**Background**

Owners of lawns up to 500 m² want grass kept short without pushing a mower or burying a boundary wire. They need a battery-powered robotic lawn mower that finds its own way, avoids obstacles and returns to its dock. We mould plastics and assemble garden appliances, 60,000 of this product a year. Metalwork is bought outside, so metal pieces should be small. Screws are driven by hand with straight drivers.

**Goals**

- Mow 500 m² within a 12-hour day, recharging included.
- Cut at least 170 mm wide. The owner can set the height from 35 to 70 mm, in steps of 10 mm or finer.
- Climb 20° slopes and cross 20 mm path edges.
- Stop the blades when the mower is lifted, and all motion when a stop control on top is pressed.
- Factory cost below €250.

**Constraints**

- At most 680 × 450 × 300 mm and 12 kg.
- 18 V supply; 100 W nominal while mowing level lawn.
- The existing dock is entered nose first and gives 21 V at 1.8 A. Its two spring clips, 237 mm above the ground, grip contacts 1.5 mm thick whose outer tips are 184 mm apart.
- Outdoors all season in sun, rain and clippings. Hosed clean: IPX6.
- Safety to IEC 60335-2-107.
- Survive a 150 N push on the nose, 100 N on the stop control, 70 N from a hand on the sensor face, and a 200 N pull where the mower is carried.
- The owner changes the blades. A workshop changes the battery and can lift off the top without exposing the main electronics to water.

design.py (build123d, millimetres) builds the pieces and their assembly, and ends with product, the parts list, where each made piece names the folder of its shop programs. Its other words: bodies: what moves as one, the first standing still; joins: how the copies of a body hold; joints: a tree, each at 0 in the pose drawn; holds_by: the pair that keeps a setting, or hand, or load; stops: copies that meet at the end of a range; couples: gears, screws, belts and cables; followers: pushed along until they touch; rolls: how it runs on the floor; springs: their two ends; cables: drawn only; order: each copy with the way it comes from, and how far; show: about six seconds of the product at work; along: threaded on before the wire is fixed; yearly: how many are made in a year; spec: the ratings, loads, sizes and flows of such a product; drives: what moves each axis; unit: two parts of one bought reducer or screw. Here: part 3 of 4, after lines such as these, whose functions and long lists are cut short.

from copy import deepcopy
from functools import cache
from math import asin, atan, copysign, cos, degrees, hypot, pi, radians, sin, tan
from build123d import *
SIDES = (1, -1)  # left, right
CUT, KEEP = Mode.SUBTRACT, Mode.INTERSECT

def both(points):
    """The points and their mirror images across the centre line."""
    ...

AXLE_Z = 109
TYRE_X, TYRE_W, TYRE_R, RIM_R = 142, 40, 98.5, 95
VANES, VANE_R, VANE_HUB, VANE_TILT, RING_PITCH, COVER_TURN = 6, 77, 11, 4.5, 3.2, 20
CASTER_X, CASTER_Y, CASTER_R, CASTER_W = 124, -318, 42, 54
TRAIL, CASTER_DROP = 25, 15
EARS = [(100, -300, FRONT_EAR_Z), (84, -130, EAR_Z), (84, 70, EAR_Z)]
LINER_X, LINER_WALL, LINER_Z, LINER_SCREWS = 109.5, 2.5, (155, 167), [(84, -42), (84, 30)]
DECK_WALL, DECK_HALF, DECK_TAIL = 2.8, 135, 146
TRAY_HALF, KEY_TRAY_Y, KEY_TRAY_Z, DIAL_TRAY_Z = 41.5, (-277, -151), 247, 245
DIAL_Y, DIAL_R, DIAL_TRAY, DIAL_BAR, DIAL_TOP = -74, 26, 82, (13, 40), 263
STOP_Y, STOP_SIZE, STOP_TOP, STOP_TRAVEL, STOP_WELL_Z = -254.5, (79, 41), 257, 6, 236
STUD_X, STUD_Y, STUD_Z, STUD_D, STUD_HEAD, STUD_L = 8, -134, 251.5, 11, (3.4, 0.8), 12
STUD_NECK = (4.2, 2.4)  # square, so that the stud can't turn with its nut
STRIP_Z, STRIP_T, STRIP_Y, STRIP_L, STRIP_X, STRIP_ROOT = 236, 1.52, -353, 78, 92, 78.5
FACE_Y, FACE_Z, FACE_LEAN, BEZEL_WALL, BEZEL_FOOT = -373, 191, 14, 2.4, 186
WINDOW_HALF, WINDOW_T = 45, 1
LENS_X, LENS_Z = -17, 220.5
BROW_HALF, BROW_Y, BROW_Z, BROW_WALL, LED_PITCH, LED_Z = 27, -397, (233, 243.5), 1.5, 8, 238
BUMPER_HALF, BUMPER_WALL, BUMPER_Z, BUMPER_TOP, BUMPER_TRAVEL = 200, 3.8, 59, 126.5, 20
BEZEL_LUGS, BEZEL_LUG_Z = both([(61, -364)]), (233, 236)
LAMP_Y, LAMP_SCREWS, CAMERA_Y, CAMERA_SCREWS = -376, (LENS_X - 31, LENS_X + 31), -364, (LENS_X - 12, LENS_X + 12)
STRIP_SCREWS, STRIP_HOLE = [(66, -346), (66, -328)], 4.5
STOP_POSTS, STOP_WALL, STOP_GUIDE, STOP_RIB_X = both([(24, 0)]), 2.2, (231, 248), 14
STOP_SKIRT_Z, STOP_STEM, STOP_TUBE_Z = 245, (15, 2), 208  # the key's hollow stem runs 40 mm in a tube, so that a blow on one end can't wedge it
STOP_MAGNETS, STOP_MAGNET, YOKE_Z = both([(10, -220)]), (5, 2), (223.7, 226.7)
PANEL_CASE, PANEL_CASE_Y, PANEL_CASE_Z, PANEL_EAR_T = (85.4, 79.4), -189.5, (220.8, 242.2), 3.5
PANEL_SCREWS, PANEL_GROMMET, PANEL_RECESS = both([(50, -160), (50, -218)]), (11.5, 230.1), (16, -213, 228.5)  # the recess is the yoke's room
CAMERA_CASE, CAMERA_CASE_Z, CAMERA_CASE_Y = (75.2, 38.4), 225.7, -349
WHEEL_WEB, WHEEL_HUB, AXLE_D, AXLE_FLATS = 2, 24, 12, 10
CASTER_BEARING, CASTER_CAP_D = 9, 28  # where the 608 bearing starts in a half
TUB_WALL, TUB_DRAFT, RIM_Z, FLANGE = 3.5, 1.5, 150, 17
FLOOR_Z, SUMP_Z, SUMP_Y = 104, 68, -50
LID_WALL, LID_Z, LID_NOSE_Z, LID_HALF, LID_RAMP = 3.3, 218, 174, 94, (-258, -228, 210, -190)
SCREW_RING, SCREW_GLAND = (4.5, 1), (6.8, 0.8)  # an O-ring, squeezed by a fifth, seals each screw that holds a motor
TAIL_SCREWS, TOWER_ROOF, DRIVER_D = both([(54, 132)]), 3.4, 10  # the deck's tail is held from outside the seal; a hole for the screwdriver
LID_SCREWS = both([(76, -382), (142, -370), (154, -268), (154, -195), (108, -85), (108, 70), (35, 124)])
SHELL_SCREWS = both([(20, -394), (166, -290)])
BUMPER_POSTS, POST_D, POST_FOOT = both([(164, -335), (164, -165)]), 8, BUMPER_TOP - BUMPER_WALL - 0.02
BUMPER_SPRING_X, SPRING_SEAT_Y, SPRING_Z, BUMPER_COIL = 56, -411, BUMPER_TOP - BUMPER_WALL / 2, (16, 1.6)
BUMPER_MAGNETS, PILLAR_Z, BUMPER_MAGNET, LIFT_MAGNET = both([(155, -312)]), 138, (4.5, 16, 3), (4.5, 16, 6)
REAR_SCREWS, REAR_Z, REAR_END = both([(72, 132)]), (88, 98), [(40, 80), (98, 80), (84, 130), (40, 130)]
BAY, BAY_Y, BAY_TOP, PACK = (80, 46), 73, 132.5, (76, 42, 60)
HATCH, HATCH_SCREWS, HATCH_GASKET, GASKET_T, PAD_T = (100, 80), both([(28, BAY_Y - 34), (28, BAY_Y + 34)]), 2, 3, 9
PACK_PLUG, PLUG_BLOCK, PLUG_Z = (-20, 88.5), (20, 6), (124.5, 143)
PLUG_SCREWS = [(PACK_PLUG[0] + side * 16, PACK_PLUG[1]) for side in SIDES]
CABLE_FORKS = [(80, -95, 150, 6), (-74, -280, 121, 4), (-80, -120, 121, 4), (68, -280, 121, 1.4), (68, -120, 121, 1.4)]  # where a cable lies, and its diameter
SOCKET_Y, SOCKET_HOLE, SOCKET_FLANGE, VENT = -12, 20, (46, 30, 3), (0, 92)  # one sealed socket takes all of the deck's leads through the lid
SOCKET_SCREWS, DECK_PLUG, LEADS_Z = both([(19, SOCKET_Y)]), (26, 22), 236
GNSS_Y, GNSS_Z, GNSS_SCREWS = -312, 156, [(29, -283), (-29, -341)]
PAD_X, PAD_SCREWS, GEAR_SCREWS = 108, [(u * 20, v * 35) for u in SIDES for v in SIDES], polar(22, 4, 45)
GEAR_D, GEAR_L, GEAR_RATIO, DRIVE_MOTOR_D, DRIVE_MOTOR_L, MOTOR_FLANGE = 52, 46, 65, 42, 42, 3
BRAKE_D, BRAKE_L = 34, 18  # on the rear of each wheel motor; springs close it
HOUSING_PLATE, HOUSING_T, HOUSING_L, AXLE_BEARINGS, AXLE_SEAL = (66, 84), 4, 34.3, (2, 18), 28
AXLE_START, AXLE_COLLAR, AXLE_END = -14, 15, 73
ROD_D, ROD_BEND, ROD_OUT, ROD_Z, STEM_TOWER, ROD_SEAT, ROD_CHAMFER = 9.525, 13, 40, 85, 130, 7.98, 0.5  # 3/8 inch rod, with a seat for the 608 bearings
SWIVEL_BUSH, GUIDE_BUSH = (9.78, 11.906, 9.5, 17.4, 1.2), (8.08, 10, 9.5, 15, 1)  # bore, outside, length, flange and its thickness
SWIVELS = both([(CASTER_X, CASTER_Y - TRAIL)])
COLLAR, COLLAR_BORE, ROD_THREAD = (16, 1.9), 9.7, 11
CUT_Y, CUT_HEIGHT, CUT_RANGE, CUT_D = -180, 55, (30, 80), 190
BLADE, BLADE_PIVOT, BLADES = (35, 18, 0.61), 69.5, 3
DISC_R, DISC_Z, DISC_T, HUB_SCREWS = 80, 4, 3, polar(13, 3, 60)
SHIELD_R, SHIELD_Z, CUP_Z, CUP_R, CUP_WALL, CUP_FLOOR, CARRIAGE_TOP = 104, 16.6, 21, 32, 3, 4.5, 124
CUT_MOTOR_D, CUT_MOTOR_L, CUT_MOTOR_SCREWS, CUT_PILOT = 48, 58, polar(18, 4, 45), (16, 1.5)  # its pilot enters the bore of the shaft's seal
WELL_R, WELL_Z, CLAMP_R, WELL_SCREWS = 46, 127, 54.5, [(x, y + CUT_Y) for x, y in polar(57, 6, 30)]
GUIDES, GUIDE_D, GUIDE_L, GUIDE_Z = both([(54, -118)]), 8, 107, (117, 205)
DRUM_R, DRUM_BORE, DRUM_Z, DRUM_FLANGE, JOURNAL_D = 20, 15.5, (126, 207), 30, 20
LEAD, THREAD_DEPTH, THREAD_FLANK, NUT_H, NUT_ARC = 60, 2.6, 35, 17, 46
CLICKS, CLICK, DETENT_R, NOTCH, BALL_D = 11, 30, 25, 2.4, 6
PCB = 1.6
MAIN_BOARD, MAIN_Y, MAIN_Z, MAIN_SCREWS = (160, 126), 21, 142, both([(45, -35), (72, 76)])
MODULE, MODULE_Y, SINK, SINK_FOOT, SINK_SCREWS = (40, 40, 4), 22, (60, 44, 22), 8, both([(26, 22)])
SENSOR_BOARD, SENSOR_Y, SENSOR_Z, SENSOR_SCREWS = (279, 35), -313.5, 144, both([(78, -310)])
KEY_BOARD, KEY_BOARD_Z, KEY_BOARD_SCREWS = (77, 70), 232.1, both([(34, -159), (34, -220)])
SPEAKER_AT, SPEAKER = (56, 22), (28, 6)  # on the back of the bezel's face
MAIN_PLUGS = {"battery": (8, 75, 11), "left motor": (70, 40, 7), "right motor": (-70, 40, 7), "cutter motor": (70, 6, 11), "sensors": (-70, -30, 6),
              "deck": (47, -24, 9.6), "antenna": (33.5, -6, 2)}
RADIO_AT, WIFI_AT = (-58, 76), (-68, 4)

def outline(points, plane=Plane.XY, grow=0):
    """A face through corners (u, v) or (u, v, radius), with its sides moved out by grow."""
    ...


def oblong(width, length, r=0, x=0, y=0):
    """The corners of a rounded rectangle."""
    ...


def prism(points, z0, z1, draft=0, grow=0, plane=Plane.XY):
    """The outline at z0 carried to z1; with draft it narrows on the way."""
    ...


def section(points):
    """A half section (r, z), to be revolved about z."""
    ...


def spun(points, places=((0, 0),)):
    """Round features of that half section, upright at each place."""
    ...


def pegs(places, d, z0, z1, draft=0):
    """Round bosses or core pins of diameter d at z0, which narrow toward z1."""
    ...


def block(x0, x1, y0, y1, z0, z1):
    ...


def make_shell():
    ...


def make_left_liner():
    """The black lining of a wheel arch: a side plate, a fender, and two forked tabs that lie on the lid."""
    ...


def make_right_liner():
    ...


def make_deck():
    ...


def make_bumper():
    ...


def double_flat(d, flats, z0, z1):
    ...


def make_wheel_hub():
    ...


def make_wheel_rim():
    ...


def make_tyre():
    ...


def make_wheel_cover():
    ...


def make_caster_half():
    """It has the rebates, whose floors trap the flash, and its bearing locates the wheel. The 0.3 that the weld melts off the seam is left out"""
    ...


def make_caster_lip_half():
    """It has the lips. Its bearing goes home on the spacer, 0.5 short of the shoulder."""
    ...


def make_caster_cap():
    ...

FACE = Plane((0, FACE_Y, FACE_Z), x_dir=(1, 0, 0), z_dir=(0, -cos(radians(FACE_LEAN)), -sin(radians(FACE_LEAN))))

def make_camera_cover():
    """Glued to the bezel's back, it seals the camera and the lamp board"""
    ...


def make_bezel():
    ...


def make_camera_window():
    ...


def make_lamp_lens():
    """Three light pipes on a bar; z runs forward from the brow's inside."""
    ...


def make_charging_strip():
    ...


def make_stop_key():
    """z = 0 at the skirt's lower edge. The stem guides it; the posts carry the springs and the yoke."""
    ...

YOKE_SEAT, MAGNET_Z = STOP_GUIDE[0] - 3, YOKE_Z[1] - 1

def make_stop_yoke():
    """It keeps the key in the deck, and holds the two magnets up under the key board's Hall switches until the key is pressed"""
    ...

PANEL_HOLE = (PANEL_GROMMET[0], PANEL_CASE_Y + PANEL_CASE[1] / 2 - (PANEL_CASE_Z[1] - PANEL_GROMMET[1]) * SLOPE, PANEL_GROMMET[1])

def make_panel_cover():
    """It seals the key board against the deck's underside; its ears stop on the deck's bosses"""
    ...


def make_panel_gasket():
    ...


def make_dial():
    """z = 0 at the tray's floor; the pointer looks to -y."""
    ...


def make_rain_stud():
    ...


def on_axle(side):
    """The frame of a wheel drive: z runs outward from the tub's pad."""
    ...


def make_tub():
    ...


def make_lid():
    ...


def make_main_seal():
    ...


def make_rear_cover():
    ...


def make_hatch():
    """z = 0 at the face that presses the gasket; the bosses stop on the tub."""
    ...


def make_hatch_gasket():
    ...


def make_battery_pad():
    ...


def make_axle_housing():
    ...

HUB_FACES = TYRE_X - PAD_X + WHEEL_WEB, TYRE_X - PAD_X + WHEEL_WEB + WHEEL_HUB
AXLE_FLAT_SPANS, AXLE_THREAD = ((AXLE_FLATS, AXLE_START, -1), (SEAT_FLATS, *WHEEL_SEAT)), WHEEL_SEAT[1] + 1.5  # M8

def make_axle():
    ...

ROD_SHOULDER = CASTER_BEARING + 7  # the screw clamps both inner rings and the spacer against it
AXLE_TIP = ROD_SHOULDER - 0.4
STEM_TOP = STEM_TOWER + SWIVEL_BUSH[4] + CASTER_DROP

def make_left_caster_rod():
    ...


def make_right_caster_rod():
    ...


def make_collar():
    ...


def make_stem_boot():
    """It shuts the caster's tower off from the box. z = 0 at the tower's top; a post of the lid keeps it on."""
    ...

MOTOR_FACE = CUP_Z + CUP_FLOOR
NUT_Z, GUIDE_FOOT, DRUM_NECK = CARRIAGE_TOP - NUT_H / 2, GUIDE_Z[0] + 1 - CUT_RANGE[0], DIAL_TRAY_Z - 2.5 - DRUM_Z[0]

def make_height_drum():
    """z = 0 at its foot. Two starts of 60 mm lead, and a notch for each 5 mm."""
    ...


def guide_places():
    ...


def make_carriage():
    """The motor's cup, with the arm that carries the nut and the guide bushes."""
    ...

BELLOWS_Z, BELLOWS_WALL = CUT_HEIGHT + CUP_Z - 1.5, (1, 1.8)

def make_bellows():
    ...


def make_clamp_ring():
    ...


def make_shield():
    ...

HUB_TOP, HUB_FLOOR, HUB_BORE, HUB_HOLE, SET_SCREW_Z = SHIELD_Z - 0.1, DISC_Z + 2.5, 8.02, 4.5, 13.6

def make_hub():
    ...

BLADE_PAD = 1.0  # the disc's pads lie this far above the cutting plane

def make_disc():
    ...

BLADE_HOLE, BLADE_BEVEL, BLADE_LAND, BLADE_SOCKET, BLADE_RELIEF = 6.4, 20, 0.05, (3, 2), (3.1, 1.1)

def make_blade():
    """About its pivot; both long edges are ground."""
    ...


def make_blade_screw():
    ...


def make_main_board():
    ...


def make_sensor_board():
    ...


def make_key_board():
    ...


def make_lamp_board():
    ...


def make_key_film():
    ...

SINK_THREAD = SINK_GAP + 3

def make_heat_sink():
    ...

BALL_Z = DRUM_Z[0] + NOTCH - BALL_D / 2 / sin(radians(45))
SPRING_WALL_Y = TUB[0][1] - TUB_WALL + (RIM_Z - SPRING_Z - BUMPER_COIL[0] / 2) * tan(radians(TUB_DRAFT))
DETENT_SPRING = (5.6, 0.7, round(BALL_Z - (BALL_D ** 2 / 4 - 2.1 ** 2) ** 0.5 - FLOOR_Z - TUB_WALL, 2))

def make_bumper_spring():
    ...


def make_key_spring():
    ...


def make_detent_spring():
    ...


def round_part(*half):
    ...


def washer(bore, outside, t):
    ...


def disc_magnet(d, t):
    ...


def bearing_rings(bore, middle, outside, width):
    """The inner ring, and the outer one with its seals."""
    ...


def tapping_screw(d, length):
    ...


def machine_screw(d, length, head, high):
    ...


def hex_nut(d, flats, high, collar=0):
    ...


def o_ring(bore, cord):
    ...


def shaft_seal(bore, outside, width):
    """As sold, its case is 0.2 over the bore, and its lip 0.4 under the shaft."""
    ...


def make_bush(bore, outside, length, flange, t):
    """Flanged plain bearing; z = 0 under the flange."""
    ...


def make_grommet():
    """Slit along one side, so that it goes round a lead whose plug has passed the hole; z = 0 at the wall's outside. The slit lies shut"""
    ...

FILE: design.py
def make_lid_socket():
    """z = 0 under its flange, which has a groove for an O-ring 22 x 1.5."""
    high = SOCKET_FLANGE[2]
    with BuildPart() as socket:
        add([plain(*SOCKET_FLANGE, 6, [(x, 0) for x, _ in SOCKET_SCREWS]), *pegs([(0, 0)], SOCKET_HOLE - 0.4, -10, high + 10)])
        add(spun([(10.7, -1), (12.8, -1), (12.8, 1.15), (10.7, 1.15)]), mode=CUT)
    return socket.part


def make_deck_plug():
    """Moulded onto the deck's leads, which leave it toward the tail; z = 0 on the socket's flange."""
    d, high = DECK_PLUG
    with BuildPart() as cap:
        add([*pegs([(0, 0)], d, 0, high), prism(oblong(d + 4, d, 2, y=d / 2), high - 12, high - 2)])
        add(pegs([(0, 0)], SOCKET_HOLE - 0.38, -1, 10.5), mode=CUT)
    return cap.part


def make_vent():
    """Its barb catches under the lid's roof."""
    return round_part((2.1, -7), (2.7, -7), (3.45, -LID_WALL - 0.6), (3.45, -LID_WALL), (3.12, -LID_WALL), (3.12, 0), (7, 0), (7, 3.5), (0, 3.5), (0, 2.5), (2.1, 2.5))


def make_ball():
    with BuildPart() as ball:
        Sphere(BALL_D / 2)
    return ball.part


def make_gearbox():
    """The ring gear's housing; z = 0 at its mounting face."""
    r = GEAR_D / 2
    with BuildPart() as case:
        revolve(section([(9.2, 2), (13.6, 2), (13.98, 1.6), (13.98, 0), (r, 0), (r, -GEAR_L), (6, -GEAR_L), (6, 3 - GEAR_L), (21, 3 - GEAR_L), (21, -10), (9.2, -10)]),
                Axis.Z)
        add(pegs(GEAR_SCREWS, 4, 1, -8), mode=CUT)
    return case.part


def make_planet_carrier():
    with BuildPart() as carrier:
        revolve(section([(0, -16), (0, -30), (5.5, -30), (5.5, 3.5 - GEAR_L), (20.5, 3.5 - GEAR_L), (20.5, -10.3), (9.1, -10.3), (9.1, -1.5), (0, -1.5)]), Axis.Z)
        add(double_flat(AXLE_D + 0.06, AXLE_FLATS + 0.06, AXLE_START - 0.5, 0), mode=CUT)
    return carrier.part


def make_drive_stator():
    """With the brake's housing on its rear."""
    r, front, back = DRIVE_MOTOR_D / 2, -GEAR_L, -GEAR_L - DRIVE_MOTOR_L
    brake, end = BRAKE_D / 2, back - BRAKE_L
    with BuildPart() as stator:
        revolve(section([(2.55, front + 2), (5.6, front + 2), (5.98, front + 1.6), (5.98, front), (GEAR_D / 2, front), (GEAR_D / 2, front - MOTOR_FLANGE),
                         (r, front - MOTOR_FLANGE), (r, back + 2), (r - 2, back), (brake, back), (brake, end + 1), (brake - 1, end), (0, end), (0, end + 3),
                         (2.55, end + 3), (2.55, back + 9), (11.5, back + 9), (11.5, front - 5), (2.55, front - 5)]), Axis.Z)
    return stator.part

def make_drive_rotor():
    front, back = -GEAR_L, -GEAR_L - DRIVE_MOTOR_L
    end = back - BRAKE_L  # the shaft runs on into the brake
    with BuildPart() as rotor:
        revolve(section([(0, end + 3.2), (2.5, end + 3.2), (2.5, back + 9.2), (11, back + 9.2), (11, front - 5.2), (2.5, front - 5.2), (2.5, front + 13.6),
                         (2.1, front + 14), (0, front + 14)]), Axis.Z)
        add(block(2, 3, -3, 3, front + 3.4, front + 15), mode=CUT)
    return rotor.part


def make_sun_pinion():
    """Its bore has the flat of the motor's shaft."""
    z0, z1 = 3.5 - GEAR_L, 15 - GEAR_L
    with BuildPart() as pinion:
        add(pegs([(0, 0)], 10, z0, z1))
        add(pegs([(0, 0)], 5.03, z0, z1)[0] & block(-3, 2.02, -3, 3, z0, z1), mode=CUT)
    return pinion.part


def make_cutter_stator():
    r, z0, z1 = CUT_MOTOR_D / 2, MOTOR_FACE, MOTOR_FACE + CUT_MOTOR_L
    pilot, nose = CUT_PILOT[0] / 2 - 0.02, z0 - CUT_PILOT[1] + 0.1
    with BuildPart() as stator:
        revolve(section([(4.05, nose), (pilot - 0.3, nose), (pilot, nose + 0.3), (pilot, z0), (r, z0), (r, z1 - 2), (r - 2, z1), (0, z1), (0, z1 - 3), (4.05, z1 - 3),
                         (4.05, z1 - 11), (13.5, z1 - 11), (13.5, z0 + 11), (4.05, z0 + 11)]), Axis.Z)
        add(prism(oblong(2 * r, 2 * r, 14), z0, z0 + 8) - pegs([(0, 0)], r, 0, z1))
        add(pegs(CUT_MOTOR_SCREWS, 4, z0 - 1, z0 + 10), mode=CUT)
    return stator.part


def make_cutter_rotor():
    z0, z1 = MOTOR_FACE, MOTOR_FACE + CUT_MOTOR_L
    with BuildPart() as rotor:
        revolve(section([(2, HUB_FLOOR), (3.6, HUB_FLOOR), (4, HUB_FLOOR + 0.4), (4, z0 + 11.1), (13, z0 + 11.1), (13, z1 - 11.1), (4, z1 - 11.1), (4, z1 - 3.2),
                         (0, z1 - 3.2), (0, HUB_FLOOR + 10), (2, HUB_FLOOR + 10)]), Axis.Z)
        add(block(3.5, 5, -5, 5, 0, HUB_TOP), mode=CUT)
    return rotor.part


def plain(width, length, high, r=0, holes=(), d=3.2):
    with BuildPart() as part:
        extrude(outline(oblong(width, length, r)), high)
        if holes:
            add(pegs(holes, d, -1, high + 1), mode=CUT)
    return part.part


def make_battery():
    """The connector's block goes into the socket in its top. The pull tab folded under it is left out"""
    with BuildPart() as pack:
        add(plain(*PACK, 5))
        add(prism(oblong(*PLUG_BLOCK, 1, PACK_PLUG[0], PACK_PLUG[1] - BAY_Y), PACK[2] + PLUG_Z[0] - BAY_TOP - 0.5, PACK[2], grow=0.02), mode=CUT)
    return pack.part


def make_battery_connector():
    """z = 0 under its flange; the block's tapered end finds the pack."""
    tip = PLUG_Z[0] - PLUG_Z[1]
    with BuildPart() as connector:
        add([plain(40, 7, 2, 3, [(x - PACK_PLUG[0], 0) for x, _ in PLUG_SCREWS]), prism(oblong(*PLUG_BLOCK, 1), tip + 2.5, 6),
             prism(oblong(*PLUG_BLOCK, 1), tip + 2.5, tip, 28)])
    return connector.part


def make_satellite_antenna():
    with BuildPart() as antenna:
        add([plain(70, 70, 1, 4, [(x, y - GNSS_Y) for x, y in GNSS_SCREWS]), prism(oblong(45, 45, 4), 1, 7), prism(oblong(36, 36, 3), 7, 12)])
    return antenna.part


def make_camera():
    """z = 0 at the front of its board."""
    with BuildPart() as camera:
        add([Pos(0, 0, -PCB) * plain(31, 20, PCB, 1, [(x - LENS_X, 0) for x in CAMERA_SCREWS], 2.4), prism(oblong(16, 16, 1), 0, 5), *pegs([(0, 0)], 14, 5, 13),
             block(-5, 5, -3, 3, -PCB - 3, -PCB)])
        add(pegs([(0, 0)], 9, 14, 11), mode=CUT)
    return camera.part


def make_speaker():
    d, depth = SPEAKER
    return round_part((0, 1.5), (d / 2 - 2, 1.5), (d / 2 - 2, 0), (d / 2, 0), (d / 2, 3), (8, depth), (0, depth))


def make_ring_terminal():
    with BuildPart() as terminal:
        add([washer(4.3, 8, 0.8), block(3, 11, -1.8, 1.8, 0, 0.8), Plane.YZ * pegs([(0, 2.2)], 4.2, 9, 16)[0]])
    return terminal.part


# ---------------------------------------------------------------- assembly

FLIP = Rot(180, 0, 0)
DRIVES = [on_axle(side) for side in SIDES]
WHEELS = [drive * Pos(0, 0, TYRE_X - PAD_X) for drive in DRIVES]
CASTER_AXLES = [Pos(side * CASTER_X, CASTER_Y, CASTER_R) * Rot(0, 90 * side, 0) for side in SIDES]  # z runs toward the rod's leg
CUTTER = Pos(0, CUT_Y, CUT_HEIGHT)
DISC = CUTTER * Rot(0, 0, -90)  # the set screw looks out between the shield's bars
PIVOTS = [DISC * Rot(0, 0, k * 360 / BLADES) * Pos(BLADE_PIVOT, 0) for k in range(BLADES)]
STUDS, KEY_POSTS = both([(STUD_X, STUD_Y)]), [(x, STOP_Y) for x, _ in STOP_POSTS]
BOARD_TOP, SOCKET_TOP = MAIN_Z + PCB, LID_Z + SOCKET_FLANGE[2]


def upright(places, z, part):
    return [Pos(x, y, z) * part for x, y in places]


def hanging(places, z, part):
    return [Pos(x, y, z) * FLIP * part for x, y in places]


def forward(x, y, z):
    """A frame whose z points to the nose."""
    return Pos(x, y, z) * Rot(90, 0, 0)


if __name__ == "__main__":
    insert, button, pan = round_part((2, 0), (2.5, 0), (2.5, -6), (2, -6)), (7.6, 2.2), (8, 3.1)
    (inner_6001, outer_6001), (inner_608, outer_608) = bearing_rings(12, 17.1, 28, 8), bearing_rings(8, 12.5, 22, 7)
    swivel_bush, guide_bush, screw_ring, in_gland = make_bush(*SWIVEL_BUSH), make_bush(*GUIDE_BUSH), o_ring(*SCREW_RING), SCREW_GLAND[1] / 2
    gearbox, carrier, stator, rotor, terminal = make_gearbox(), make_planet_carrier(), make_drive_stator(), make_drive_rotor(), make_ring_terminal()
    assembly = Compound(children=[
        Location() * make_tub(),  # Tub-1
        Location() * make_lid(),  # Lid-1
        Pos(0, 0, RIM_Z) * make_main_seal(),  # Main seal-1
        *hanging(LID_SCREWS, RIM_Z - TUB_WALL, tapping_screw(4.2, 16)),  # Lid screw
        Pos(0, SOCKET_Y, LID_Z) * make_lid_socket(),  # Lid socket-1
        Pos(0, SOCKET_Y, LID_Z + 0.575) * o_ring(22, 1.5),  # Socket O-ring-1
        *upright(SOCKET_SCREWS, SOCKET_TOP, tapping_screw(2.9, 9.5)),  # Socket screw
        Pos(0, SOCKET_Y, SOCKET_TOP) * make_deck_plug(),  # Deck plug-1
        Pos(*VENT, LID_Z) * make_vent(),  # Vent-1
        Location() * make_left_liner(),  # Left arch liner-1
        Location() * make_right_liner(),  # Right arch liner-1
        *upright(both(LINER_SCREWS), LID_Z + 3, tapping_screw(2.9, 9.5)),  # Liner screw
        Location() * make_shell(),  # Shell-1
        Location() * make_deck(),  # Deck-1
        *[Pos(x, y, z + 0.1) * FLIP * tapping_screw(4.2, 13) for x, y, z in both(EARS)],  # Deck screw
        *hanging(TAIL_SCREWS, LID_Z - TOWER_ROOF, tapping_screw(4.2, 13)),  # Tail screw
        *hanging(SHELL_SCREWS, RIM_Z - TUB_WALL, tapping_screw(4.2, 13)),  # Shell screw
        Location() * make_rear_cover(),  # Rear cover-1
        *hanging(REAR_SCREWS, REAR_Z[1] - 3, tapping_screw(4.2, 13)),  # Rear cover screw

        Location() * make_bumper(),  # Bumper-1
        *upright(BUMPER_MAGNETS, PILLAR_Z, washer(*BUMPER_MAGNET)),  # Bumper magnet
        *upright(BUMPER_MAGNETS, PILLAR_Z + BUMPER_MAGNET[2], tapping_screw(4.2, 13)),  # Magnet screw
        *[forward(side * BUMPER_SPRING_X, SPRING_WALL_Y, SPRING_Z) * make_bumper_spring() for side in SIDES],  # Bumper spring
        *hanging(BUMPER_POSTS, POST_FOOT, washer(5.3, 15, 1.2)),  # Bumper washer
        *hanging(BUMPER_POSTS, POST_FOOT - 1.2, tapping_screw(4.2, 13)),  # Bumper screw

        Pos(0, BAY_Y, BAY_TOP - PACK[2]) * make_battery(),  # Battery-1
        Pos(0, BAY_Y, SUMP_Z - HATCH_GASKET) * make_hatch(),  # Battery hatch-1
        Pos(0, BAY_Y, SUMP_Z - HATCH_GASKET) * make_hatch_gasket(),  # Hatch gasket-1
        Pos(0, BAY_Y, SUMP_Z - HATCH_GASKET) * make_battery_pad(),  # Battery pad-1
        *hanging(HATCH_SCREWS, SUMP_Z - HATCH_GASKET - 3, tapping_screw(4.2, 16)),  # Hatch screw
        Pos(*PACK_PLUG, PLUG_Z[1]) * make_battery_connector(),  # Battery connector-1
        *upright(PLUG_SCREWS, PLUG_Z[1] + 2, tapping_screw(2.9, 9.5)),  # Connector screw

        *[drive * make_axle_housing() for drive in DRIVES],  # Axle housing
        *[drive * Pos(0, 0, 0.75) * o_ring(55, 2) for drive in DRIVES],  # Housing O-ring
        *[drive * s for drive in DRIVES for s in upright(PAD_SCREWS, HOUSING_T, tapping_screw(4.2, 13))],  # Housing screw
        *[drive * s for drive in DRIVES for s in upright(GEAR_SCREWS, in_gland, screw_ring)],  # Gearbox O-ring
        *[drive * gearbox for drive in DRIVES],  # Gearbox
        *[drive * carrier for drive in DRIVES],  # Planet carrier
        *[drive * make_sun_pinion() for drive in DRIVES],  # Sun pinion
        *[drive * stator for drive in DRIVES],  # Drive stator
        *[drive * rotor for drive in DRIVES],  # Drive rotor
        *[drive * s for drive in DRIVES for s in upright(GEAR_SCREWS, HOUSING_T, machine_screw(4, 10, *button))],  # Gearbox screw
        *[drive * make_axle() for drive in DRIVES],  # Axle
        *[drive * Pos(0, 0, z) * inner_6001 for drive in DRIVES for z in AXLE_BEARINGS],  # Axle bearing inner
        *[drive * Pos(0, 0, z) * outer_6001 for drive in DRIVES for z in AXLE_BEARINGS],  # Axle bearing outer
        *[drive * Pos(0, 0, AXLE_SEAL) * shaft_seal(12, 24, 6) for drive in DRIVES],  # Axle seal
        *[wheel * make_wheel_hub() for wheel in WHEELS],  # Wheel hub
        *[wheel * make_wheel_rim() for wheel in WHEELS],  # Wheel rim
        *[wheel * make_tyre() for wheel in WHEELS],  # Tyre
        *[wheel * Pos(0, 0, TYRE_W - 3) * Rot(0, 0, COVER_TURN) * make_wheel_cover() for wheel in WHEELS],  # Wheel cover
        *[drive * Pos(0, 0, HUB_FACES[1]) * washer(8.4, 16, 1.6) for drive in DRIVES],  # Wheel washer
        *[drive * Pos(0, 0, HUB_FACES[1] + 1.6) * hex_nut(8, 13, 6.8, 2.4) for drive in DRIVES],  # Wheel nut

        *[s for swivel in SWIVELS for s in (*hanging([swivel], FLOOR_Z, swivel_bush), *upright([swivel], STEM_TOWER, swivel_bush))],  # Swivel bush
        Pos(*SWIVELS[0]) * make_left_caster_rod(),  # Left caster rod-1
        Pos(*SWIVELS[1]) * make_right_caster_rod(),  # Right caster rod-1
        *hanging(SWIVELS, FLOOR_Z - SWIVEL_BUSH[4], make_collar()),  # Collar
        *upright(SWIVELS, STEM_TOP, washer(4.3, 12, 1)),  # Caster washer
        *[axle * FLIP * Pos(0, 0, ROD_SHOULDER) * washer(4.3, 12, 1) for axle in CASTER_AXLES],  # Caster washer
        *upright(SWIVELS, STEM_TOP + 1, washer(*LIFT_MAGNET)),  # Lift magnet
        *upright(SWIVELS, STEM_TOP + 1 + LIFT_MAGNET[2], machine_screw(4, 16, *pan)),  # Stem screw
        *upright(SWIVELS, STEM_TOWER, make_stem_boot()),  # Stem boot
        *[axle * FLIP * Pos(0, 0, ROD_SHOULDER + 1) * machine_screw(4, 8, *pan) for axle in CASTER_AXLES],  # Caster screw
        *[axle * make_caster_half() for axle in CASTER_AXLES],  # Caster half
        *[axle * FLIP * make_caster_lip_half() for axle in CASTER_AXLES],  # Caster lip half
        *[axle * Pos(0, 0, -CASTER_BEARING) * washer(8.2, 11, 2 * CASTER_BEARING) for axle in CASTER_AXLES],  # Caster spacer
        *[axle * turn * Pos(0, 0, CASTER_W / 2) * make_caster_cap() for axle in CASTER_AXLES for turn in (Rot(), FLIP)],  # Caster cap
        *[axle * turn * Pos(0, 0, CASTER_BEARING) * inner_608 for axle in CASTER_AXLES for turn in (Rot(), FLIP)],  # Caster bearing inner
        *[axle * turn * Pos(0, 0, CASTER_BEARING) * outer_608 for axle in CASTER_AXLES for turn in (Rot(), FLIP)],  # Caster bearing outer

        *upright(GUIDES, FLOOR_Z + TUB_WALL, round_part((0, 0), (3.5, 0), (4, 0.5), (4, GUIDE_L - 0.5), (3.5, GUIDE_L), (0, GUIDE_L))),  # Guide rod
        CUTTER * make_carriage(),  # Carriage-1
        *[CUTTER * s for at in guide_places() for s in (*hanging([at], GUIDE_FOOT, guide_bush), *upright([at], CARRIAGE_TOP, guide_bush))],  # Guide bush
        Pos(0, DIAL_Y, DRUM_Z[0]) * make_height_drum(),  # Height drum-1
        Pos(0, DIAL_Y, LID_Z + 0.5) * shaft_seal(20, 30, 5),  # Drum seal-1
        Pos(0, DIAL_Y, DIAL_TRAY_Z) * make_dial(),  # Dial-1
        Pos(DETENT_R, DIAL_Y, FLOOR_Z + TUB_WALL) * make_detent_spring(),  # Detent spring-1
        Pos(DETENT_R, DIAL_Y, BALL_Z) * make_ball(),  # Detent ball-1
        Pos(0, CUT_Y, BELLOWS_Z) * make_bellows(),  # Bellows-1
        Pos(0, CUT_Y, WELL_Z + 1.5) * make_clamp_ring(),  # Clamp ring-1
        *upright(WELL_SCREWS, WELL_Z + 4.5, tapping_screw(2.9, 13)),  # Clamp screw
        CUTTER * Pos(0, 0, MOTOR_FACE - CUT_PILOT[1]) * FLIP * shaft_seal(8, 16, 5),  # Cutter seal-1
        *[CUTTER * s for s in upright(CUT_MOTOR_SCREWS, MOTOR_FACE - in_gland, screw_ring)],  # Motor O-ring
        CUTTER * make_cutter_stator(),  # Cutter stator-1
        DISC * make_cutter_rotor(),  # Cutter rotor-1
        CUTTER * make_shield(),  # Shield-1
        *[CUTTER * s for s in hanging(CUT_MOTOR_SCREWS, SHIELD_Z, machine_screw(4, 16, *button))],  # Motor screw
        DISC * make_hub(),  # Hub-1
        DISC * Pos(8.5, 0, SET_SCREW_Z) * Rot(0, 90, 0) * round_part((0, 0), (2, 0), (2, -4.5), (1.55, -5), (0, -5)),  # Set screw-1
        DISC * Pos(0, 0, DISC_Z) * FLIP * machine_screw(4, 10, *button),  # Hub screw-1
        DISC * make_disc(),  # Disc-1
        *[DISC * s for s in hanging(HUB_SCREWS, DISC_Z, washer(4.3, 9, 0.8))],  # Disc washer
        *[DISC * s for s in hanging(HUB_SCREWS, DISC_Z - 0.8, machine_screw(4, 8, *button))],  # Disc screw
        *[pivot * Pos(0, 0, BLADE_PAD) * FLIP * insert for pivot in PIVOTS],  # Blade insert
        *[pivot * make_blade() for pivot in PIVOTS],  # Blade
        *[pivot * FLIP * make_blade_screw() for pivot in PIVOTS],  # Blade screw

        Pos(0, 0, MAIN_Z) * make_main_board(),  # Main board-1
        *upright(MAIN_SCREWS, BOARD_TOP, tapping_screw(2.9, 9.5)),  # Main board screw
        Pos(0, MODULE_Y, BOARD_TOP) * plain(*MODULE),  # Vision module-1
        Pos(0, MODULE_Y, BOARD_TOP + MODULE[2]) * plain(34, 34, 1),  # Thermal pad-1
        Pos(0, MODULE_Y, BOARD_TOP) * make_heat_sink(),  # Heat sink-1
        *hanging(SINK_SCREWS, MAIN_Z, machine_screw(3, 8, 5.6, 2.4)),  # Heat sink screw
        Pos(*RADIO_AT, BOARD_TOP) * round_part((0, 0), (2, 0), (2, 3), (2.7, 5), (2.7, 30), (0, 30)),  # Radio antenna-1
        Pos(*WIFI_AT, BOARD_TOP) * round_part((0, 0), (2, 0), (2, 2), (2.5, 3), (2.5, 18), (0, 18)),  # Wi-Fi antenna-1
        Pos(0, 0, SENSOR_Z) * make_sensor_board(),  # Sensor board-1
        *upright(SENSOR_SCREWS, SENSOR_Z + PCB, tapping_screw(2.9, 9.5)),  # Sensor board screw
        Pos(0, GNSS_Y, GNSS_Z) * make_satellite_antenna(),  # Satellite antenna-1
        *upright(GNSS_SCREWS, GNSS_Z + 1, tapping_screw(2.9, 9.5)),  # Antenna screw
        Pos(0, 0, KEY_BOARD_Z) * make_key_board(),  # Key board-1
        *hanging(KEY_BOARD_SCREWS, KEY_BOARD_Z, tapping_screw(2.9, 9.5)),  # Key board screw
        Pos(0, 0, KEY_TRAY_Z) * make_key_film(),  # Key film-1
        Pos(0, 0, KEY_TRAY_Z - DECK_WALL - GASKET_T) * make_panel_gasket(),  # Panel gasket-1
        Location() * make_panel_cover(),  # Panel cover-1
        *hanging(PANEL_SCREWS, PANEL_CASE_Z[1] - PANEL_EAR_T, tapping_screw(2.9, 9.5)),  # Panel screw
        *[forward(*at) * FLIP * make_grommet() for at in (PANEL_HOLE, (LENS_X, CAMERA_CASE_Y, LENS_Z))],  # Grommet

        Pos(0, STOP_Y, STOP_SKIRT_Z) * make_stop_key(),  # Stop key-1
        Location() * make_stop_yoke(),  # Stop yoke-1
        *upright(STOP_MAGNETS, MAGNET_Z, disc_magnet(*STOP_MAGNET)),  # Stop magnet
        *upright(KEY_POSTS, STOP_WELL_Z, make_key_spring()),  # Key spring
        *hanging(KEY_POSTS, YOKE_SEAT, tapping_screw(2.9, 9.5)),  # Key screw
        *upright(STUDS, STUD_Z, make_rain_stud()),  # Rain stud
        *[Pos(x, y, STUD_Z - 3.5) * Rot(0, 0, 90 - copysign(90, x)) * FLIP * terminal for x, y in STUDS],  # Ring terminal
        *hanging(STUDS, STUD_Z - 4.3, hex_nut(4, 7, 3.2, 1.8)),  # Stud nut

        Location() * make_bezel(),  # Bezel-1
        *hanging(BEZEL_LUGS, BEZEL_LUG_Z[0], tapping_screw(2.9, 9.5)),  # Bezel screw
        FACE.location * Pos(0, 0, -WINDOW_T) * make_camera_window(),  # Camera window-1
        forward(LENS_X, CAMERA_Y, LENS_Z) * make_camera(),  # Camera-1
        forward(LENS_X, CAMERA_Y - 11, LENS_Z) * round_part((0, 0), (4.5, 0), (4.5, 2.4, 1.8), (0, 2.4)),  # Camera lens-1
        *[forward(x, CAMERA_Y + PCB, LENS_Z) * FLIP * tapping_screw(2.2, 6.5) for x in CAMERA_SCREWS],  # Camera screw
        forward(LENS_X, BROW_Y + BROW_WALL, LED_Z + 0.3) * make_lamp_lens(),  # Lamp lens-1
        forward(0, LAMP_Y + PCB, 0) * make_lamp_board(),  # Lamp board-1
        *[forward(x, LAMP_Y + PCB, LED_Z) * FLIP * tapping_screw(2.2, 6.5) for x in LAMP_SCREWS],  # Lamp screw
        Location() * make_camera_cover(),  # Camera cover-1
        FACE.location * Pos(*SPEAKER_AT, -BEZEL_WALL) * FLIP * make_speaker(),  # Speaker-1
        Pos(0, 0, STRIP_Z) * make_charging_strip(),  # Charging strip-1
        Pos(0, 0, STRIP_Z + STRIP_T) * Rot(0, 180, 0) * make_charging_strip(),  # Charging strip-2
        *hanging(both(STRIP_SCREWS), STRIP_Z + STRIP_T, insert),  # Strip insert
        *[Pos(x, y, STRIP_Z) * Rot(0, 0, 90) * FLIP * terminal for x, y in both(STRIP_SCREWS[1:])],  # Ring terminal
        *hanging(both(STRIP_SCREWS[:1]), STRIP_Z, machine_screw(4, 8, *pan)),  # Strip screw
        *hanging(both(STRIP_SCREWS[1:]), STRIP_Z - 0.8, machine_screw(4, 8, *pan)),  # Strip screw
    ])


def copies(name, first, last=None):
    return [f"{name}-{k}" for k in range(first, (last or first) + 1)]


def put(names, way=None, travel=60, **more):
    return {"put": [names] if isinstance(names, str) else names, **({"from": way, "travel": travel} if way else {}), **more}


def made(folder, material, finish, **more):
    return {"folder": folder, "material": material, "finish": finish, **more}


def bought(name, finish=None, material=None, grams=None, **more):
    return {key: value for key, value in {"bought": name, "finish": finish, "material": material, "grams": grams, **more}.items() if value is not None}


def tapped(places, d, z0, z1, pitch=0.7):
    return [{"male": False, "d": d, "pitch": pitch, "from": [x, y, z0], "to": [x, y, z1]} for x, y in places]


def lead(d, finish, *points):
    """A cable through points (x, y, z, direction); a point on the cutter's carriage ends in its name."""
    return {"d": d, "finish": finish, "through": [[p[4] if len(p) > 4 else "chassis", list(p[:3]), list(p[3])] for p in points]}


def plug(name):
    x, y, high = MAIN_PLUGS[name]
    return x, y, BOARD_TOP + high, DOWN


def to_deck_plug(lane, x):
    """Aft along its lane over the lid, and back in a loop to the deck's plug, so that the top can be lifted off and unplugged."""
    turn = 50 + abs(lane - x) / 2
    return ((lane, DIAL_Y - 26, LEADS_Z - 5, AFT), (lane, 50, LEADS_Z - 3, AFT), ((lane + x) / 2, turn, LEADS_Z - 1, RIGHT if lane > 0 else LEFT), (x, 50, LEADS_Z, FORE),
            (x, SOCKET_Y + DECK_PLUG[0], LEADS_Z, FORE))


def in_fork(k):
    return *CABLE_FORKS[k][:3], AFT


UP, DOWN, AFT, FORE, LEFT, RIGHT = [0, 0, 1], [0, 0, -1], [0, 1, 0], [0, -1, 0], [1, 0, 0], [-1, 0, 0]
HANDS = (("left", 1, 1), ("right", 2, -1))  # name, number of its copies, side
BLACK, DARK, GREY, TINTED, RUBBER = "#1b1b1d plastic", "#3b3c3f plastic", "#b4b6ba plastic", "#101214 clear", "black rubber"
GEARMOTOR = "brushless geared motor 52 mm, 18 V 20 W, 1976 rpm, Hall sensors, three-stage planetary gearbox 65:1, 10 N m, hollow output, spring-applied brake 0.1 N m, 2 W"
CUTTER_MOTOR = "brushless motor 48 mm, 18 V 55 W, 2600 rpm, 8 mm shaft in ball bearings, Hall sensors"
CAMERA = "potted camera module 150 x 80 degrees, 5 V 1 W"
BEARING_6001, BEARING_608 = "sealed ball bearing 6001-2RS", "sealed ball bearing 608-2RS"


def drive_steps(name, n, side):
    out, inward, first, second = [side, 0, 0], [-side, 0, 0], 2 * n - 1, 2 * n
    return [
        {"group": f"{name} axle", "steps": [put(f"Axle-{n}"), put([f"Axle bearing inner-{first}", f"Axle bearing outer-{first}"], inward, 40),
                                            put([f"Axle bearing inner-{second}", f"Axle bearing outer-{second}"], out, 70)]},
        {"group": f"{name} drive", "steps": [
            put(f"Axle housing-{n}"), put(f"@{name} axle", inward, 90), put(f"Axle seal-{n}", out, 60),
            put([f"Housing O-ring-{n}", *copies("Gearbox O-ring", 4 * n - 3, 4 * n)], inward, 30),
            put([f"{piece}-{n}" for piece in ("Gearbox", "Planet carrier", "Sun pinion", "Drive stator", "Drive rotor")], inward, 40),
            put(copies("Gearbox screw", 4 * n - 3, 4 * n), out, 40)]},
        put(f"@{name} drive", out, 130), put(copies("Housing screw", 4 * n - 3, 4 * n), out, 40)]


def caster_steps(name, n, side):
    out, inward, a, b = [side, 0, 0], [-side, 0, 0], 2 * n - 1, 2 * n
    return [
        {"group": f"{name} caster wheel", "steps": [
            put(f"Caster half-{n}"), put(f"Caster lip half-{n}", inward, 20), put([f"Caster bearing inner-{a}", f"Caster bearing outer-{a}"], out, 30),
            put(f"Caster spacer-{n}", inward, 50), put([f"Caster bearing inner-{b}", f"Caster bearing outer-{b}"], inward, 30),
            put(f"Caster cap-{a}", out, 20), put(f"Caster cap-{b}", inward, 20)]},
        {"group": f"{name} welded rod", "steps": [put(f"{name.title()} caster rod-1"), put(f"Collar-{n}", UP)]},
        {"group": f"{name} caster", "steps": [
            put(f"@{name} welded rod"), put(f"@{name} caster wheel", inward), put(f"Caster washer-{n + 2}", inward, 30), put(f"Caster screw-{n}", inward, 30)]},
        put(f"Swivel bush-{a}", DOWN, 20), put(f"Swivel bush-{b}", UP, 30), put(f"@{name} caster", DOWN, 70), put(f"Caster washer-{n}", UP, 20),
        put(f"Lift magnet-{n}", UP, 20), put(f"Stem screw-{n}", UP, 30), put(f"Stem boot-{n}", UP, 40)]


def wheel_steps(name, n, side):
    out = [side, 0, 0]
    # The rim leaves its mould with the hub in it. The tyre is injected onto it in a second mould
    return [{"group": f"{name} tyred rim", "steps": [put(f"Wheel hub-{n}"), put(f"Wheel rim-{n}", out, 30), put(f"Tyre-{n}", in_place="poured")]},
            put(f"@{name} tyred rim", out, 70),
            put(f"Wheel washer-{n}", out, 30), put(f"Wheel nut-{n}", out, 30), put(f"Wheel cover-{n}", out, 30)]


def caster_halves(n):
    return [f"Caster half-{n}", f"Caster lip half-{n}"]


def running_bodies(name, n, side):
    return {
        f"{name} wheel": [*(f"{piece}-{n}" for piece in ("Axle", "Planet carrier", "Wheel hub", "Wheel rim", "Tyre", "Wheel cover", "Wheel washer", "Wheel nut")),
                          *copies("Axle bearing inner", 2 * n - 1, 2 * n)],
        f"{name} rotor": [f"Drive rotor-{n}", f"Sun pinion-{n}"],
        f"{name} caster": [f"{name.title()} caster rod-1", *(f"{piece}-{n}" for piece in ("Collar", "Lift magnet", "Stem screw", "Caster screw", "Caster spacer")),
                           f"Caster washer-{n}", f"Caster washer-{n + 2}", *copies("Caster bearing inner", 2 * n - 1, 2 * n)],
        f"{name} caster wheel": [*caster_halves(n), *(c for piece in ("Caster cap", "Caster bearing outer") for c in copies(piece, 2 * n - 1, 2 * n))]}


def running_joints(name, n, side):
    return [
        {"name": f"{name} wheel", "type": "hinge", "on": "chassis", "moves": f"{name} wheel", "at": [side * TYRE_X, 0, AXLE_Z], "axis": LEFT},
        {"name": f"{name} rotor", "type": "hinge", "on": "chassis", "moves": f"{name} rotor", "at": [side * (PAD_X - GEAR_L), 0, AXLE_Z], "axis": LEFT},
        {"name": f"{name} swivel", "type": "turn-slide", "on": "chassis", "moves": f"{name} caster", "at": [*SWIVELS[n - 1], FLOOR_Z], "axis": UP,
         "range": [-CASTER_DROP, 0], "lifted": True, "holds_by": "load"},
        {"name": f"{name} caster wheel", "type": "hinge", "on": f"{name} caster", "moves": f"{name} caster wheel", "at": [side * CASTER_X, CASTER_Y, CASTER_R],
         "axis": LEFT}]

def running_joins(name, n, side):
    rod, pair = f"{name.title()} caster rod-1", (2 * n - 1, 2 * n)
    # The collars are laser welded, the caster's halves spin welded and its caps ultrasonically; the glue is a retaining compound.
    # The stem boot is stretched over its tower
    return [[f"Wheel rim-{n}", f"Wheel hub-{n}", "overmould"], [f"Tyre-{n}", f"Wheel rim-{n}", "overmould"], [f"Wheel cover-{n}", f"Wheel rim-{n}", "snap"],
            [f"Axle seal-{n}", f"Axle housing-{n}", "press"], [f"Collar-{n}", rod, "weld"], [f"Stem boot-{n}", "Tub-1", "press"], [*caster_halves(n), "weld"],
            *(join for k, half in zip(pair, caster_halves(n)) for join in (
                [f"Axle bearing inner-{k}", f"Axle-{n}", "press"], [f"Caster bearing outer-{k}", half, "press"], [f"Caster cap-{k}", half, "weld"],
                [f"Swivel bush-{k}", "Tub-1", "press"], [f"Guide bush-{k}", "Carriage-1", "glue"]))]


MOTOR_END = PAD_X - GEAR_L - DRIVE_MOTOR_L
ROD_THREADS = {hand: [{"male": False, "d": 4, "pitch": 0.7, "from": [0, 0, STEM_TOP], "to": [0, 0, STEM_TOP - ROD_THREAD]},
                      {"male": False, "d": 4, "pitch": 0.7, "from": [-hand * AXLE_TIP, TRAIL, CASTER_R], "to": [hand * (ROD_THREAD - AXLE_TIP), TRAIL, CASTER_R]}]
                      for hand in SIDES}
LIFT = [z - CUT_HEIGHT for z in CUT_RANGE]

product = {
    "name": "Robotic lawn mower",
    "yearly": 60000,
    "pieces": {
        "Tub": made("tub", "PP-GF30", BLACK), "Lid": made("lid", "PP-GF30", BLACK), "Main seal": made("main_seal", "silicone", "grey rubber"),
        "Shell": made("shell", "ASA", GREY), "Deck": made("deck", "PC-ABS", BLACK), "Bumper": made("bumper", "PP", DARK), "Rear cover": made("rear_cover", "PP", DARK),
        "Left arch liner": made("left_liner", "PP", BLACK), "Right arch liner": made("right_liner", "PP", BLACK),
        "Battery hatch": made("hatch", "PP-GF30", BLACK), "Hatch gasket": made("hatch_gasket", "foam", RUBBER),
        "Battery pad": made("battery_pad", "foam", "dark grey plastic"),
        "Axle housing": made("axle_housing", "PA6-GF30", BLACK), "Wheel rim": made("wheel_rim", "PP-GF30", "#262628 plastic"),
        "Wheel hub": made("wheel_hub", "sintered steel", "zinc steel"),
        "Tyre": made("tyre", "TPE", "#262628 plastic"), "Wheel cover": made("wheel_cover", "ASA", "#2c2d2f plastic"),
        "Axle": made("axle", "stainless steel 303", "stainless steel",
                     threads=[{"male": True, "d": 8, "pitch": 1.25, "from": [0, 0, AXLE_THREAD], "to": [0, 0, AXLE_END]}]),
        "Left caster rod": made("left_caster_rod", "structural steel S355", "blackened steel", threads=ROD_THREADS[1]),
        "Right caster rod": made("right_caster_rod", "structural steel S355", "blackened steel", threads=ROD_THREADS[-1]),
        "Collar": made("collar", "steel DC01", "blackened steel"), "Stem boot": made("stem_boot", "rubber EPDM", RUBBER), "Caster half": made("caster_half", "PP", BLACK),
        "Caster lip half": made("caster_lip_half", "PP", BLACK), "Caster cap": made("caster_cap", "PP", BLACK),
        "Carriage": made("carriage", "PA6-GF30", BLACK), "Height drum": made("height_drum", "acetal (POM)", "white plastic"), "Dial": made("dial", "ASA", BLACK),
        "Bellows": made("bellows", "rubber EPDM", RUBBER), "Clamp ring": made("clamp_ring", "PP-GF30", BLACK), "Shield": made("shield", "PP-GF30", BLACK),
        "Disc": made("disc", "PA6-GF30", BLACK),
        "Hub": made("hub", "aluminium 6061-T6", "aluminium",
                    threads=[*tapped(HUB_SCREWS, 4, DISC_Z + DISC_T, DISC_Z + DISC_T + 4),
                             {"male": False, "d": 4, "pitch": 0.7, "from": [9, 0, SET_SCREW_Z], "to": [3.5, 0, SET_SCREW_Z]}]),
        "Blade": made("blade", "stainless steel 420", "stainless steel"),
        "Blade screw": made("blade_screw", "bolt steel 23MnB4", "zinc steel",
                            threads=[{"male": True, "d": 4, "pitch": 0.7, "from": [0, 0, -BLADE_PAD - BLADE_RELIEF[1]], "to": [0, 0, -BLADE_PAD - 6]}]),
        "Bumper spring": made("bumper_spring", "stainless steel 304", "stainless steel"), "Key spring": made("key_spring", "stainless steel 304", "stainless steel"),
        "Detent spring": made("detent_spring", "stainless steel 304", "stainless steel"),
        "Main board": made("main_board", "FR4", "green plastic"), "Sensor board": made("sensor_board", "FR4", "green plastic"),
        "Key board": made("key_board", "FR4", "black plastic"), "Lamp board": made("lamp_board", "FR4", "white plastic"),
        "Heat sink": made("heat_sink", "aluminium 6063-T6", "aluminium", threads=tapped([(x, 0) for x, _ in SINK_SCREWS], 3, 0, SINK_THREAD, 0.5)),
        "Key film": made("key_film", "PC", TINTED), "Stop key": made("stop_key", "ASA", "#e0181c plastic"), "Stop yoke": made("stop_yoke", "PC-ABS", BLACK),
        "Panel cover": made("panel_cover", "PC-ABS", BLACK), "Panel gasket": made("panel_gasket", "foam", RUBBER), "Camera cover": made("camera_cover", "PC-ABS", BLACK),
        "Rain stud": made("rain_stud", "stainless steel 304", "stainless steel",
                          threads=[{"male": True, "d": 4, "pitch": 0.7, "from": [0, 0, -STUD_NECK[1] - 1], "to": [0, 0, -STUD_L]}]),
        "Bezel": made("bezel", "PC-ABS", BLACK), "Camera window": made("camera_window", "PC", TINTED), "Lamp lens": made("lamp_lens", "PC", "white plastic"),
        "Charging strip": made("charging_strip", "brass C260", "nickel"),

        **{name: bought("TAPPING 4.2x16") for name in ("Lid screw", "Hatch screw")},
        **{name: bought("TAPPING 4.2x13") for name in ("Deck screw", "Tail screw", "Shell screw", "Rear cover screw", "Bumper screw", "Magnet screw", "Housing screw")},
        **{name: bought("TAPPING 2.9x9.5")
           for name in ("Main board screw", "Sensor board screw", "Antenna screw", "Key board screw", "Key screw", "Bezel screw", "Liner screw", "Connector screw",
                        "Socket screw", "Panel screw")},
        **{name: bought("TAPPING 2.2x6.5") for name in ("Camera screw", "Lamp screw")},
        **{name: bought(f"{size} with locking patch", "stainless steel") for name, size in (
            ("Gearbox screw", "ISO7380 M4x10"), ("Hub screw", "ISO7380 M4x10"), ("Disc screw", "ISO7380 M4x8"),
            ("Motor screw", "ISO7380 M4x16"), ("Stem screw", "ISO7045 M4x16"), ("Caster screw", "ISO7045 M4x8"),
            ("Strip screw", "ISO7045 M4x8"), ("Heat sink screw", "ISO7045 M3x8"), ("Set screw", "ISO4026 M4x5"))},
        **{name: bought(size, "stainless steel")
           for name, size in (("Wheel washer", "ISO7089 M8"), ("Disc washer", "ISO7089 M4"), ("Wheel nut", "ISO7040 M8"), ("Stud nut", "ISO10511 M4"))},
        **{name: bought("ORING 4.5x1") for name in ("Gearbox O-ring", "Motor O-ring")},
        "Clamp screw": bought("TAPPING 2.9x13"), "Blade insert": bought("INSERT M4x6"), "Strip insert": bought("INSERT M4x6"), "Detent ball": bought("BALL 6"),
        "Housing O-ring": bought("ORING 55x2"), "Socket O-ring": bought("ORING 22x1.5"),
        "Grommet": bought("slit cable grommet for a 10 mm hole in a 2 mm wall", RUBBER, "rubber EPDM", 0.5),
        "Lid socket": bought("20-pole panel socket with lead, IP67, 3 A", "black plastic", "PA6", 16),
        "Deck plug": bought("right-angle 20-pole push-pull plug, IP67, 3 A, moulded onto its leads", "black plastic", "PA6", 14),
        "Stop magnet": bought("MAGNET 5x2"), "Bumper magnet": bought("ring magnet NdFeB N35 16 x 4.5 x 3", "nickel", "steel", 4),
        "Lift magnet": bought("ring magnet NdFeB N35 16 x 4.5 x 6", "nickel", "steel", 8),
        "Caster spacer": bought("bearing spacer sleeve 8.2 x 11 x 18", "zinc steel", "steel", 6),
        "Axle bearing inner": bought(BEARING_6001, "steel", "steel", 7), "Axle bearing outer": bought(BEARING_6001, "steel", "steel", 14),
        "Caster bearing inner": bought(BEARING_608, "steel", "steel", 4), "Caster bearing outer": bought(BEARING_608, "steel", "steel", 8),
        "Bumper washer": bought("large washer DIN 9021 5.3", "stainless steel", "stainless steel 304", 1.4),
        "Caster washer": bought("large washer DIN 9021 4.3", "stainless steel", "stainless steel 304", 0.8),
        "Swivel bush": bought("flanged polymer plain bearing for a 3/8 inch shaft, 0.385 x 15/32 x 3/8 inch", "grey plastic", "acetal (POM)", 0.8),
        "Guide bush": bought("flanged steel-backed PTFE plain bearing 8 x 10 x 9.5", "steel", "steel", 2.5),
        "Guide rod": bought(f"hardened and ground shaft 8 x {GUIDE_L}", "steel", "hardened shaft steel", 42),
        "Axle seal": bought("rotary shaft seal 12 x 24 x 6", RUBBER, "rubber NBR", 3), "Cutter seal": bought("rotary shaft seal 8 x 16 x 5", RUBBER, "rubber NBR", 1.5),
        "Drum seal": bought("rotary shaft seal 20 x 30 x 5", RUBBER, "rubber NBR", 3.5),
        "Battery connector": bought("panel-mount blade connector for the battery, 3 poles, 15 A", "black plastic", "PA6", 5),
        "Vent": bought("snap-in membrane vent 6 mm", "black plastic", "TPE", 0.7),
        "Gearbox": bought(GEARMOTOR, "steel", "steel", 290, threads=tapped(GEAR_SCREWS, 4, 0, -8)),
        "Planet carrier": bought(GEARMOTOR, "steel", "steel", 210), "Sun pinion": bought(GEARMOTOR, "steel", "steel", 5),
        "Drive stator": bought(GEARMOTOR, "black paint", "steel", 315), "Drive rotor": bought(GEARMOTOR, "steel", "steel", 80),
        "Cutter stator": bought(CUTTER_MOTOR, "black paint", "steel", 380, threads=tapped(CUT_MOTOR_SCREWS, 4, MOTOR_FACE, MOTOR_FACE + 10)),
        "Cutter rotor": bought(CUTTER_MOTOR, "steel", "steel", 160, threads=tapped([(0, 0)], 4, HUB_FLOOR, HUB_FLOOR + 10)),
        "Battery": bought("lithium-ion battery pack 18 V 2.5 Ah, five 18650 cells, with protection board, thermistor and pull tab", "#1f4f8f plastic", "ABS", 350),
        "Vision module": bought("vision processor module 40 x 40 with Wi-Fi and Bluetooth, 5 V 3 W", "steel", "FR4", 12),
        "Thermal pad": bought("self-adhesive thermal pad 34 x 34 x 1", "grey rubber", "silicone", 3),
        "Radio antenna": bought("helical antenna 868 MHz", "copper", "copper", 1.5), "Wi-Fi antenna": bought("helical antenna 2.4 GHz", "copper", "copper", 0.6),
        "Satellite antenna": bought("active multi-band GNSS patch antenna on a 70 mm ground plane, with 1.37 mm coax and U.FL plug", "#d8cdb4 plastic", "ceramic", 105),
        "Camera": bought(CAMERA, "black plastic", "ABS", 8), "Camera lens": bought(CAMERA, "#0c4452 plastic", "glass", 0.5),
        "Speaker": bought("sealed loudspeaker 28 mm, 8 ohm 1 W", "black plastic", "ABS", 7),
        "Ring terminal": bought("crimp ring terminal M4", "tin", "copper", 0.7),
    },
    "bodies": {
        "chassis": ["Tub-1"],
        **{body: names for hand in HANDS for body, names in running_bodies(*hand).items()},
        "bumper": ["Bumper-1", *copies("Bumper magnet", 1, 2), *copies("Magnet screw", 1, 2)],
        "dial": ["Height drum-1", "Dial-1"],
        "detent": ["Detent ball-1"],
        # Only the bellows' lip moves with the carriage; its flange is clamped to the tub
        "carriage": ["Carriage-1", "Bellows-1", *copies("Guide bush", 1, 4), "Cutter seal-1", "Cutter stator-1", "Shield-1", *copies("Motor screw", 1, 4),
                     *copies("Motor O-ring", 1, 4)],
        "disc": ["Cutter rotor-1", "Hub-1", "Set screw-1", "Hub screw-1", "Disc-1",
                 *(c for piece in ("Disc screw", "Disc washer", "Blade insert", "Blade screw") for c in copies(piece, 1, BLADES))],
        **{f"blade {k}": [f"Blade-{k}"] for k in range(1, BLADES + 1)},
        "stop key": ["Stop key-1", "Stop yoke-1", *copies("Stop magnet", 1, 2), *copies("Key screw", 1, 2)],
    },
    "joins": [
        *(join for hand in HANDS for join in running_joins(*hand)),
        # The knurled inserts are melted in, and the deck's plug latches in its socket
        *([name, host, "press"] for host, names in (
            ("Lid-1", ["Drum seal-1"]), ("Carriage-1", ["Cutter seal-1"]), ("Disc-1", copies("Blade insert", 1, BLADES)),
            ("Deck-1", copies("Strip insert", 1, 4)), ("Panel cover-1", ["Grommet-1"]), ("Camera cover-1", ["Grommet-2"]), ("Lid socket-1", ["Deck plug-1"])) for name in names),
        *([name, "Stop yoke-1", "glue"] for name in copies("Stop magnet", 1, 2)), ["Camera cover-1", "Bezel-1", "glue"],
        ["Camera window-1", "Bezel-1", "glue"], ["Lamp lens-1", "Bezel-1", "glue"], ["Speaker-1", "Bezel-1", "glue"], ["Key film-1", "Deck-1", "glue"],
        ["Battery pad-1", "Battery hatch-1", "press"], ["Thermal pad-1", "Vision module-1", "glue"],
        ["Vent-1", "Lid-1", "snap"], *([name, "Main board-1", "solder"] for name in ("Vision module-1", "Radio antenna-1", "Wi-Fi antenna-1")),
    ],
    "joints": [
        *(joint for hand in HANDS for joint in running_joints(*hand)),
        {"name": "dial", "type": "hinge", "on": "chassis", "moves": "dial", "at": [0, DIAL_Y, DIAL_TRAY_Z], "axis": DOWN, "range": [z * 360 / LEAD for z in LIFT],
         "holds_by": ["Detent ball-1", "Height drum-1"]},
        {"name": "detent", "type": "slide", "on": "chassis", "moves": "detent", "at": [DETENT_R, DIAL_Y, BALL_Z], "axis": UP, "range": [-1.4, 0.05]},
        {"name": "height", "type": "slide", "on": "chassis", "moves": "carriage", "at": [0, GUIDES[0][1], CUT_HEIGHT + NUT_Z], "axis": UP, "range": LIFT},
        {"name": "disc", "type": "hinge", "on": "carriage", "moves": "disc", "at": [0, CUT_Y, CUT_HEIGHT], "axis": DOWN},
        *({"name": f"blade {k}", "type": "hinge", "on": "disc", "moves": f"blade {k}", "at": list(pivot.position), "axis": UP} for k, pivot in enumerate(PIVOTS, 1)),
        {"name": "bumper", "type": "slide", "on": "chassis", "moves": "bumper", "at": [0, BUMPER_POSTS[0][1], BUMPER_TOP], "axis": AFT, "range": [0, BUMPER_TRAVEL]},
        {"name": "stop key", "type": "slide", "on": "chassis", "moves": "stop key", "at": [0, STOP_Y, STOP_TOP], "axis": DOWN, "range": [0, STOP_TRAVEL]},
    ],
    "stops": [
        {"joint": "height", "at": LIFT[0], "between": ["Guide bush-1", "Tub-1"]}, {"joint": "height", "at": LIFT[1], "between": ["Guide bush-2", "Lid-1"]},
        *({"joint": "bumper", "at": at, "between": ["Bumper-1", "Tub-1"]} for at in (0, BUMPER_TRAVEL)),
        {"joint": "stop key", "at": 0, "between": ["Stop yoke-1", "Deck-1"]}, {"joint": "stop key", "at": STOP_TRAVEL, "between": ["Stop key-1", "Deck-1"]},
        *(stop for name, n, _ in HANDS for stop in ({"joint": f"{name} swivel.slide", "at": 0, "between": [f"Collar-{n}", f"Swivel bush-{2 * n - 1}"]},
                                                    {"joint": f"{name} swivel.slide", "at": -CASTER_DROP, "between": [f"Caster washer-{n}", f"Swivel bush-{2 * n}"]})),
    ],
    "couples": [
        *({"follows": f"{name} rotor", "drive": f"{name} wheel", "ratio": GEAR_RATIO, "between": [f"Sun pinion-{n}", f"Planet carrier-{n}"], "unit": True}
          for name, n, _ in HANDS),
        {"follows": "height", "drive": "dial", "ratio": LEAD / 360, "between": ["Carriage-1", "Height drum-1"], "starts": 2},
    ],
    "followers": [{"joint": "detent", "between": ["Detent ball-1", "Height drum-1"], "toward": 1}],
    "springs": [
        *({"copy": f"Bumper spring-{n}", "from": ["chassis", [side * BUMPER_SPRING_X, SPRING_WALL_Y, SPRING_Z]],
           "to": ["bumper", [side * BUMPER_SPRING_X, SPRING_SEAT_Y, SPRING_Z]]} for _, n, side in HANDS),
        *({"copy": f"Key spring-{n}", "from": ["chassis", [*post, STOP_WELL_Z]], "to": ["stop key", [*post, STOP_TOP - STOP_WALL]]}
          for n, post in enumerate(KEY_POSTS, 1)),
        # The bellows is a seal, listed here because it stretches between two bodies
        {"copy": "Bellows-1", "from": ["carriage", [0, CUT_Y, BELLOWS_Z]], "to": ["chassis", [0, CUT_Y, WELL_Z + 1.5]]},
        {"copy": "Detent spring-1", "from": ["chassis", [DETENT_R, DIAL_Y, FLOOR_Z + TUB_WALL]],
         "to": ["detent", [DETENT_R, DIAL_Y, FLOOR_Z + TUB_WALL + DETENT_SPRING[2]]]},
    ],
    "rolls": {"along": FORE, "wheels": [*([f"{name} wheel", f"Tyre-{n}"] for name, n, _ in HANDS),
                                        *([f"{name} caster wheel", *caster_halves(n)] for name, n, _ in HANDS)]},
    # 20 W at 1976 rpm is 0.097 N m; through 65:1 at 70% that is 4.4 N m. 2823 rpm gives 260 degrees a second, 0.5 m/s. The cutter's 55 W at 2600 rpm is 0.2 N m.
    "drives": [
        *({"joint": f"{name} wheel", "by": [f"Drive stator-{n}", f"Drive rotor-{n}"], "rated": 4.4, "peak": 8, "speed": 260} for name, n, _ in HANDS),
        {"joint": "disc", "by": ["Cutter stator-1", "Cutter rotor-1"], "rated": 0.2, "peak": 0.28, "speed": 15600},
    ],
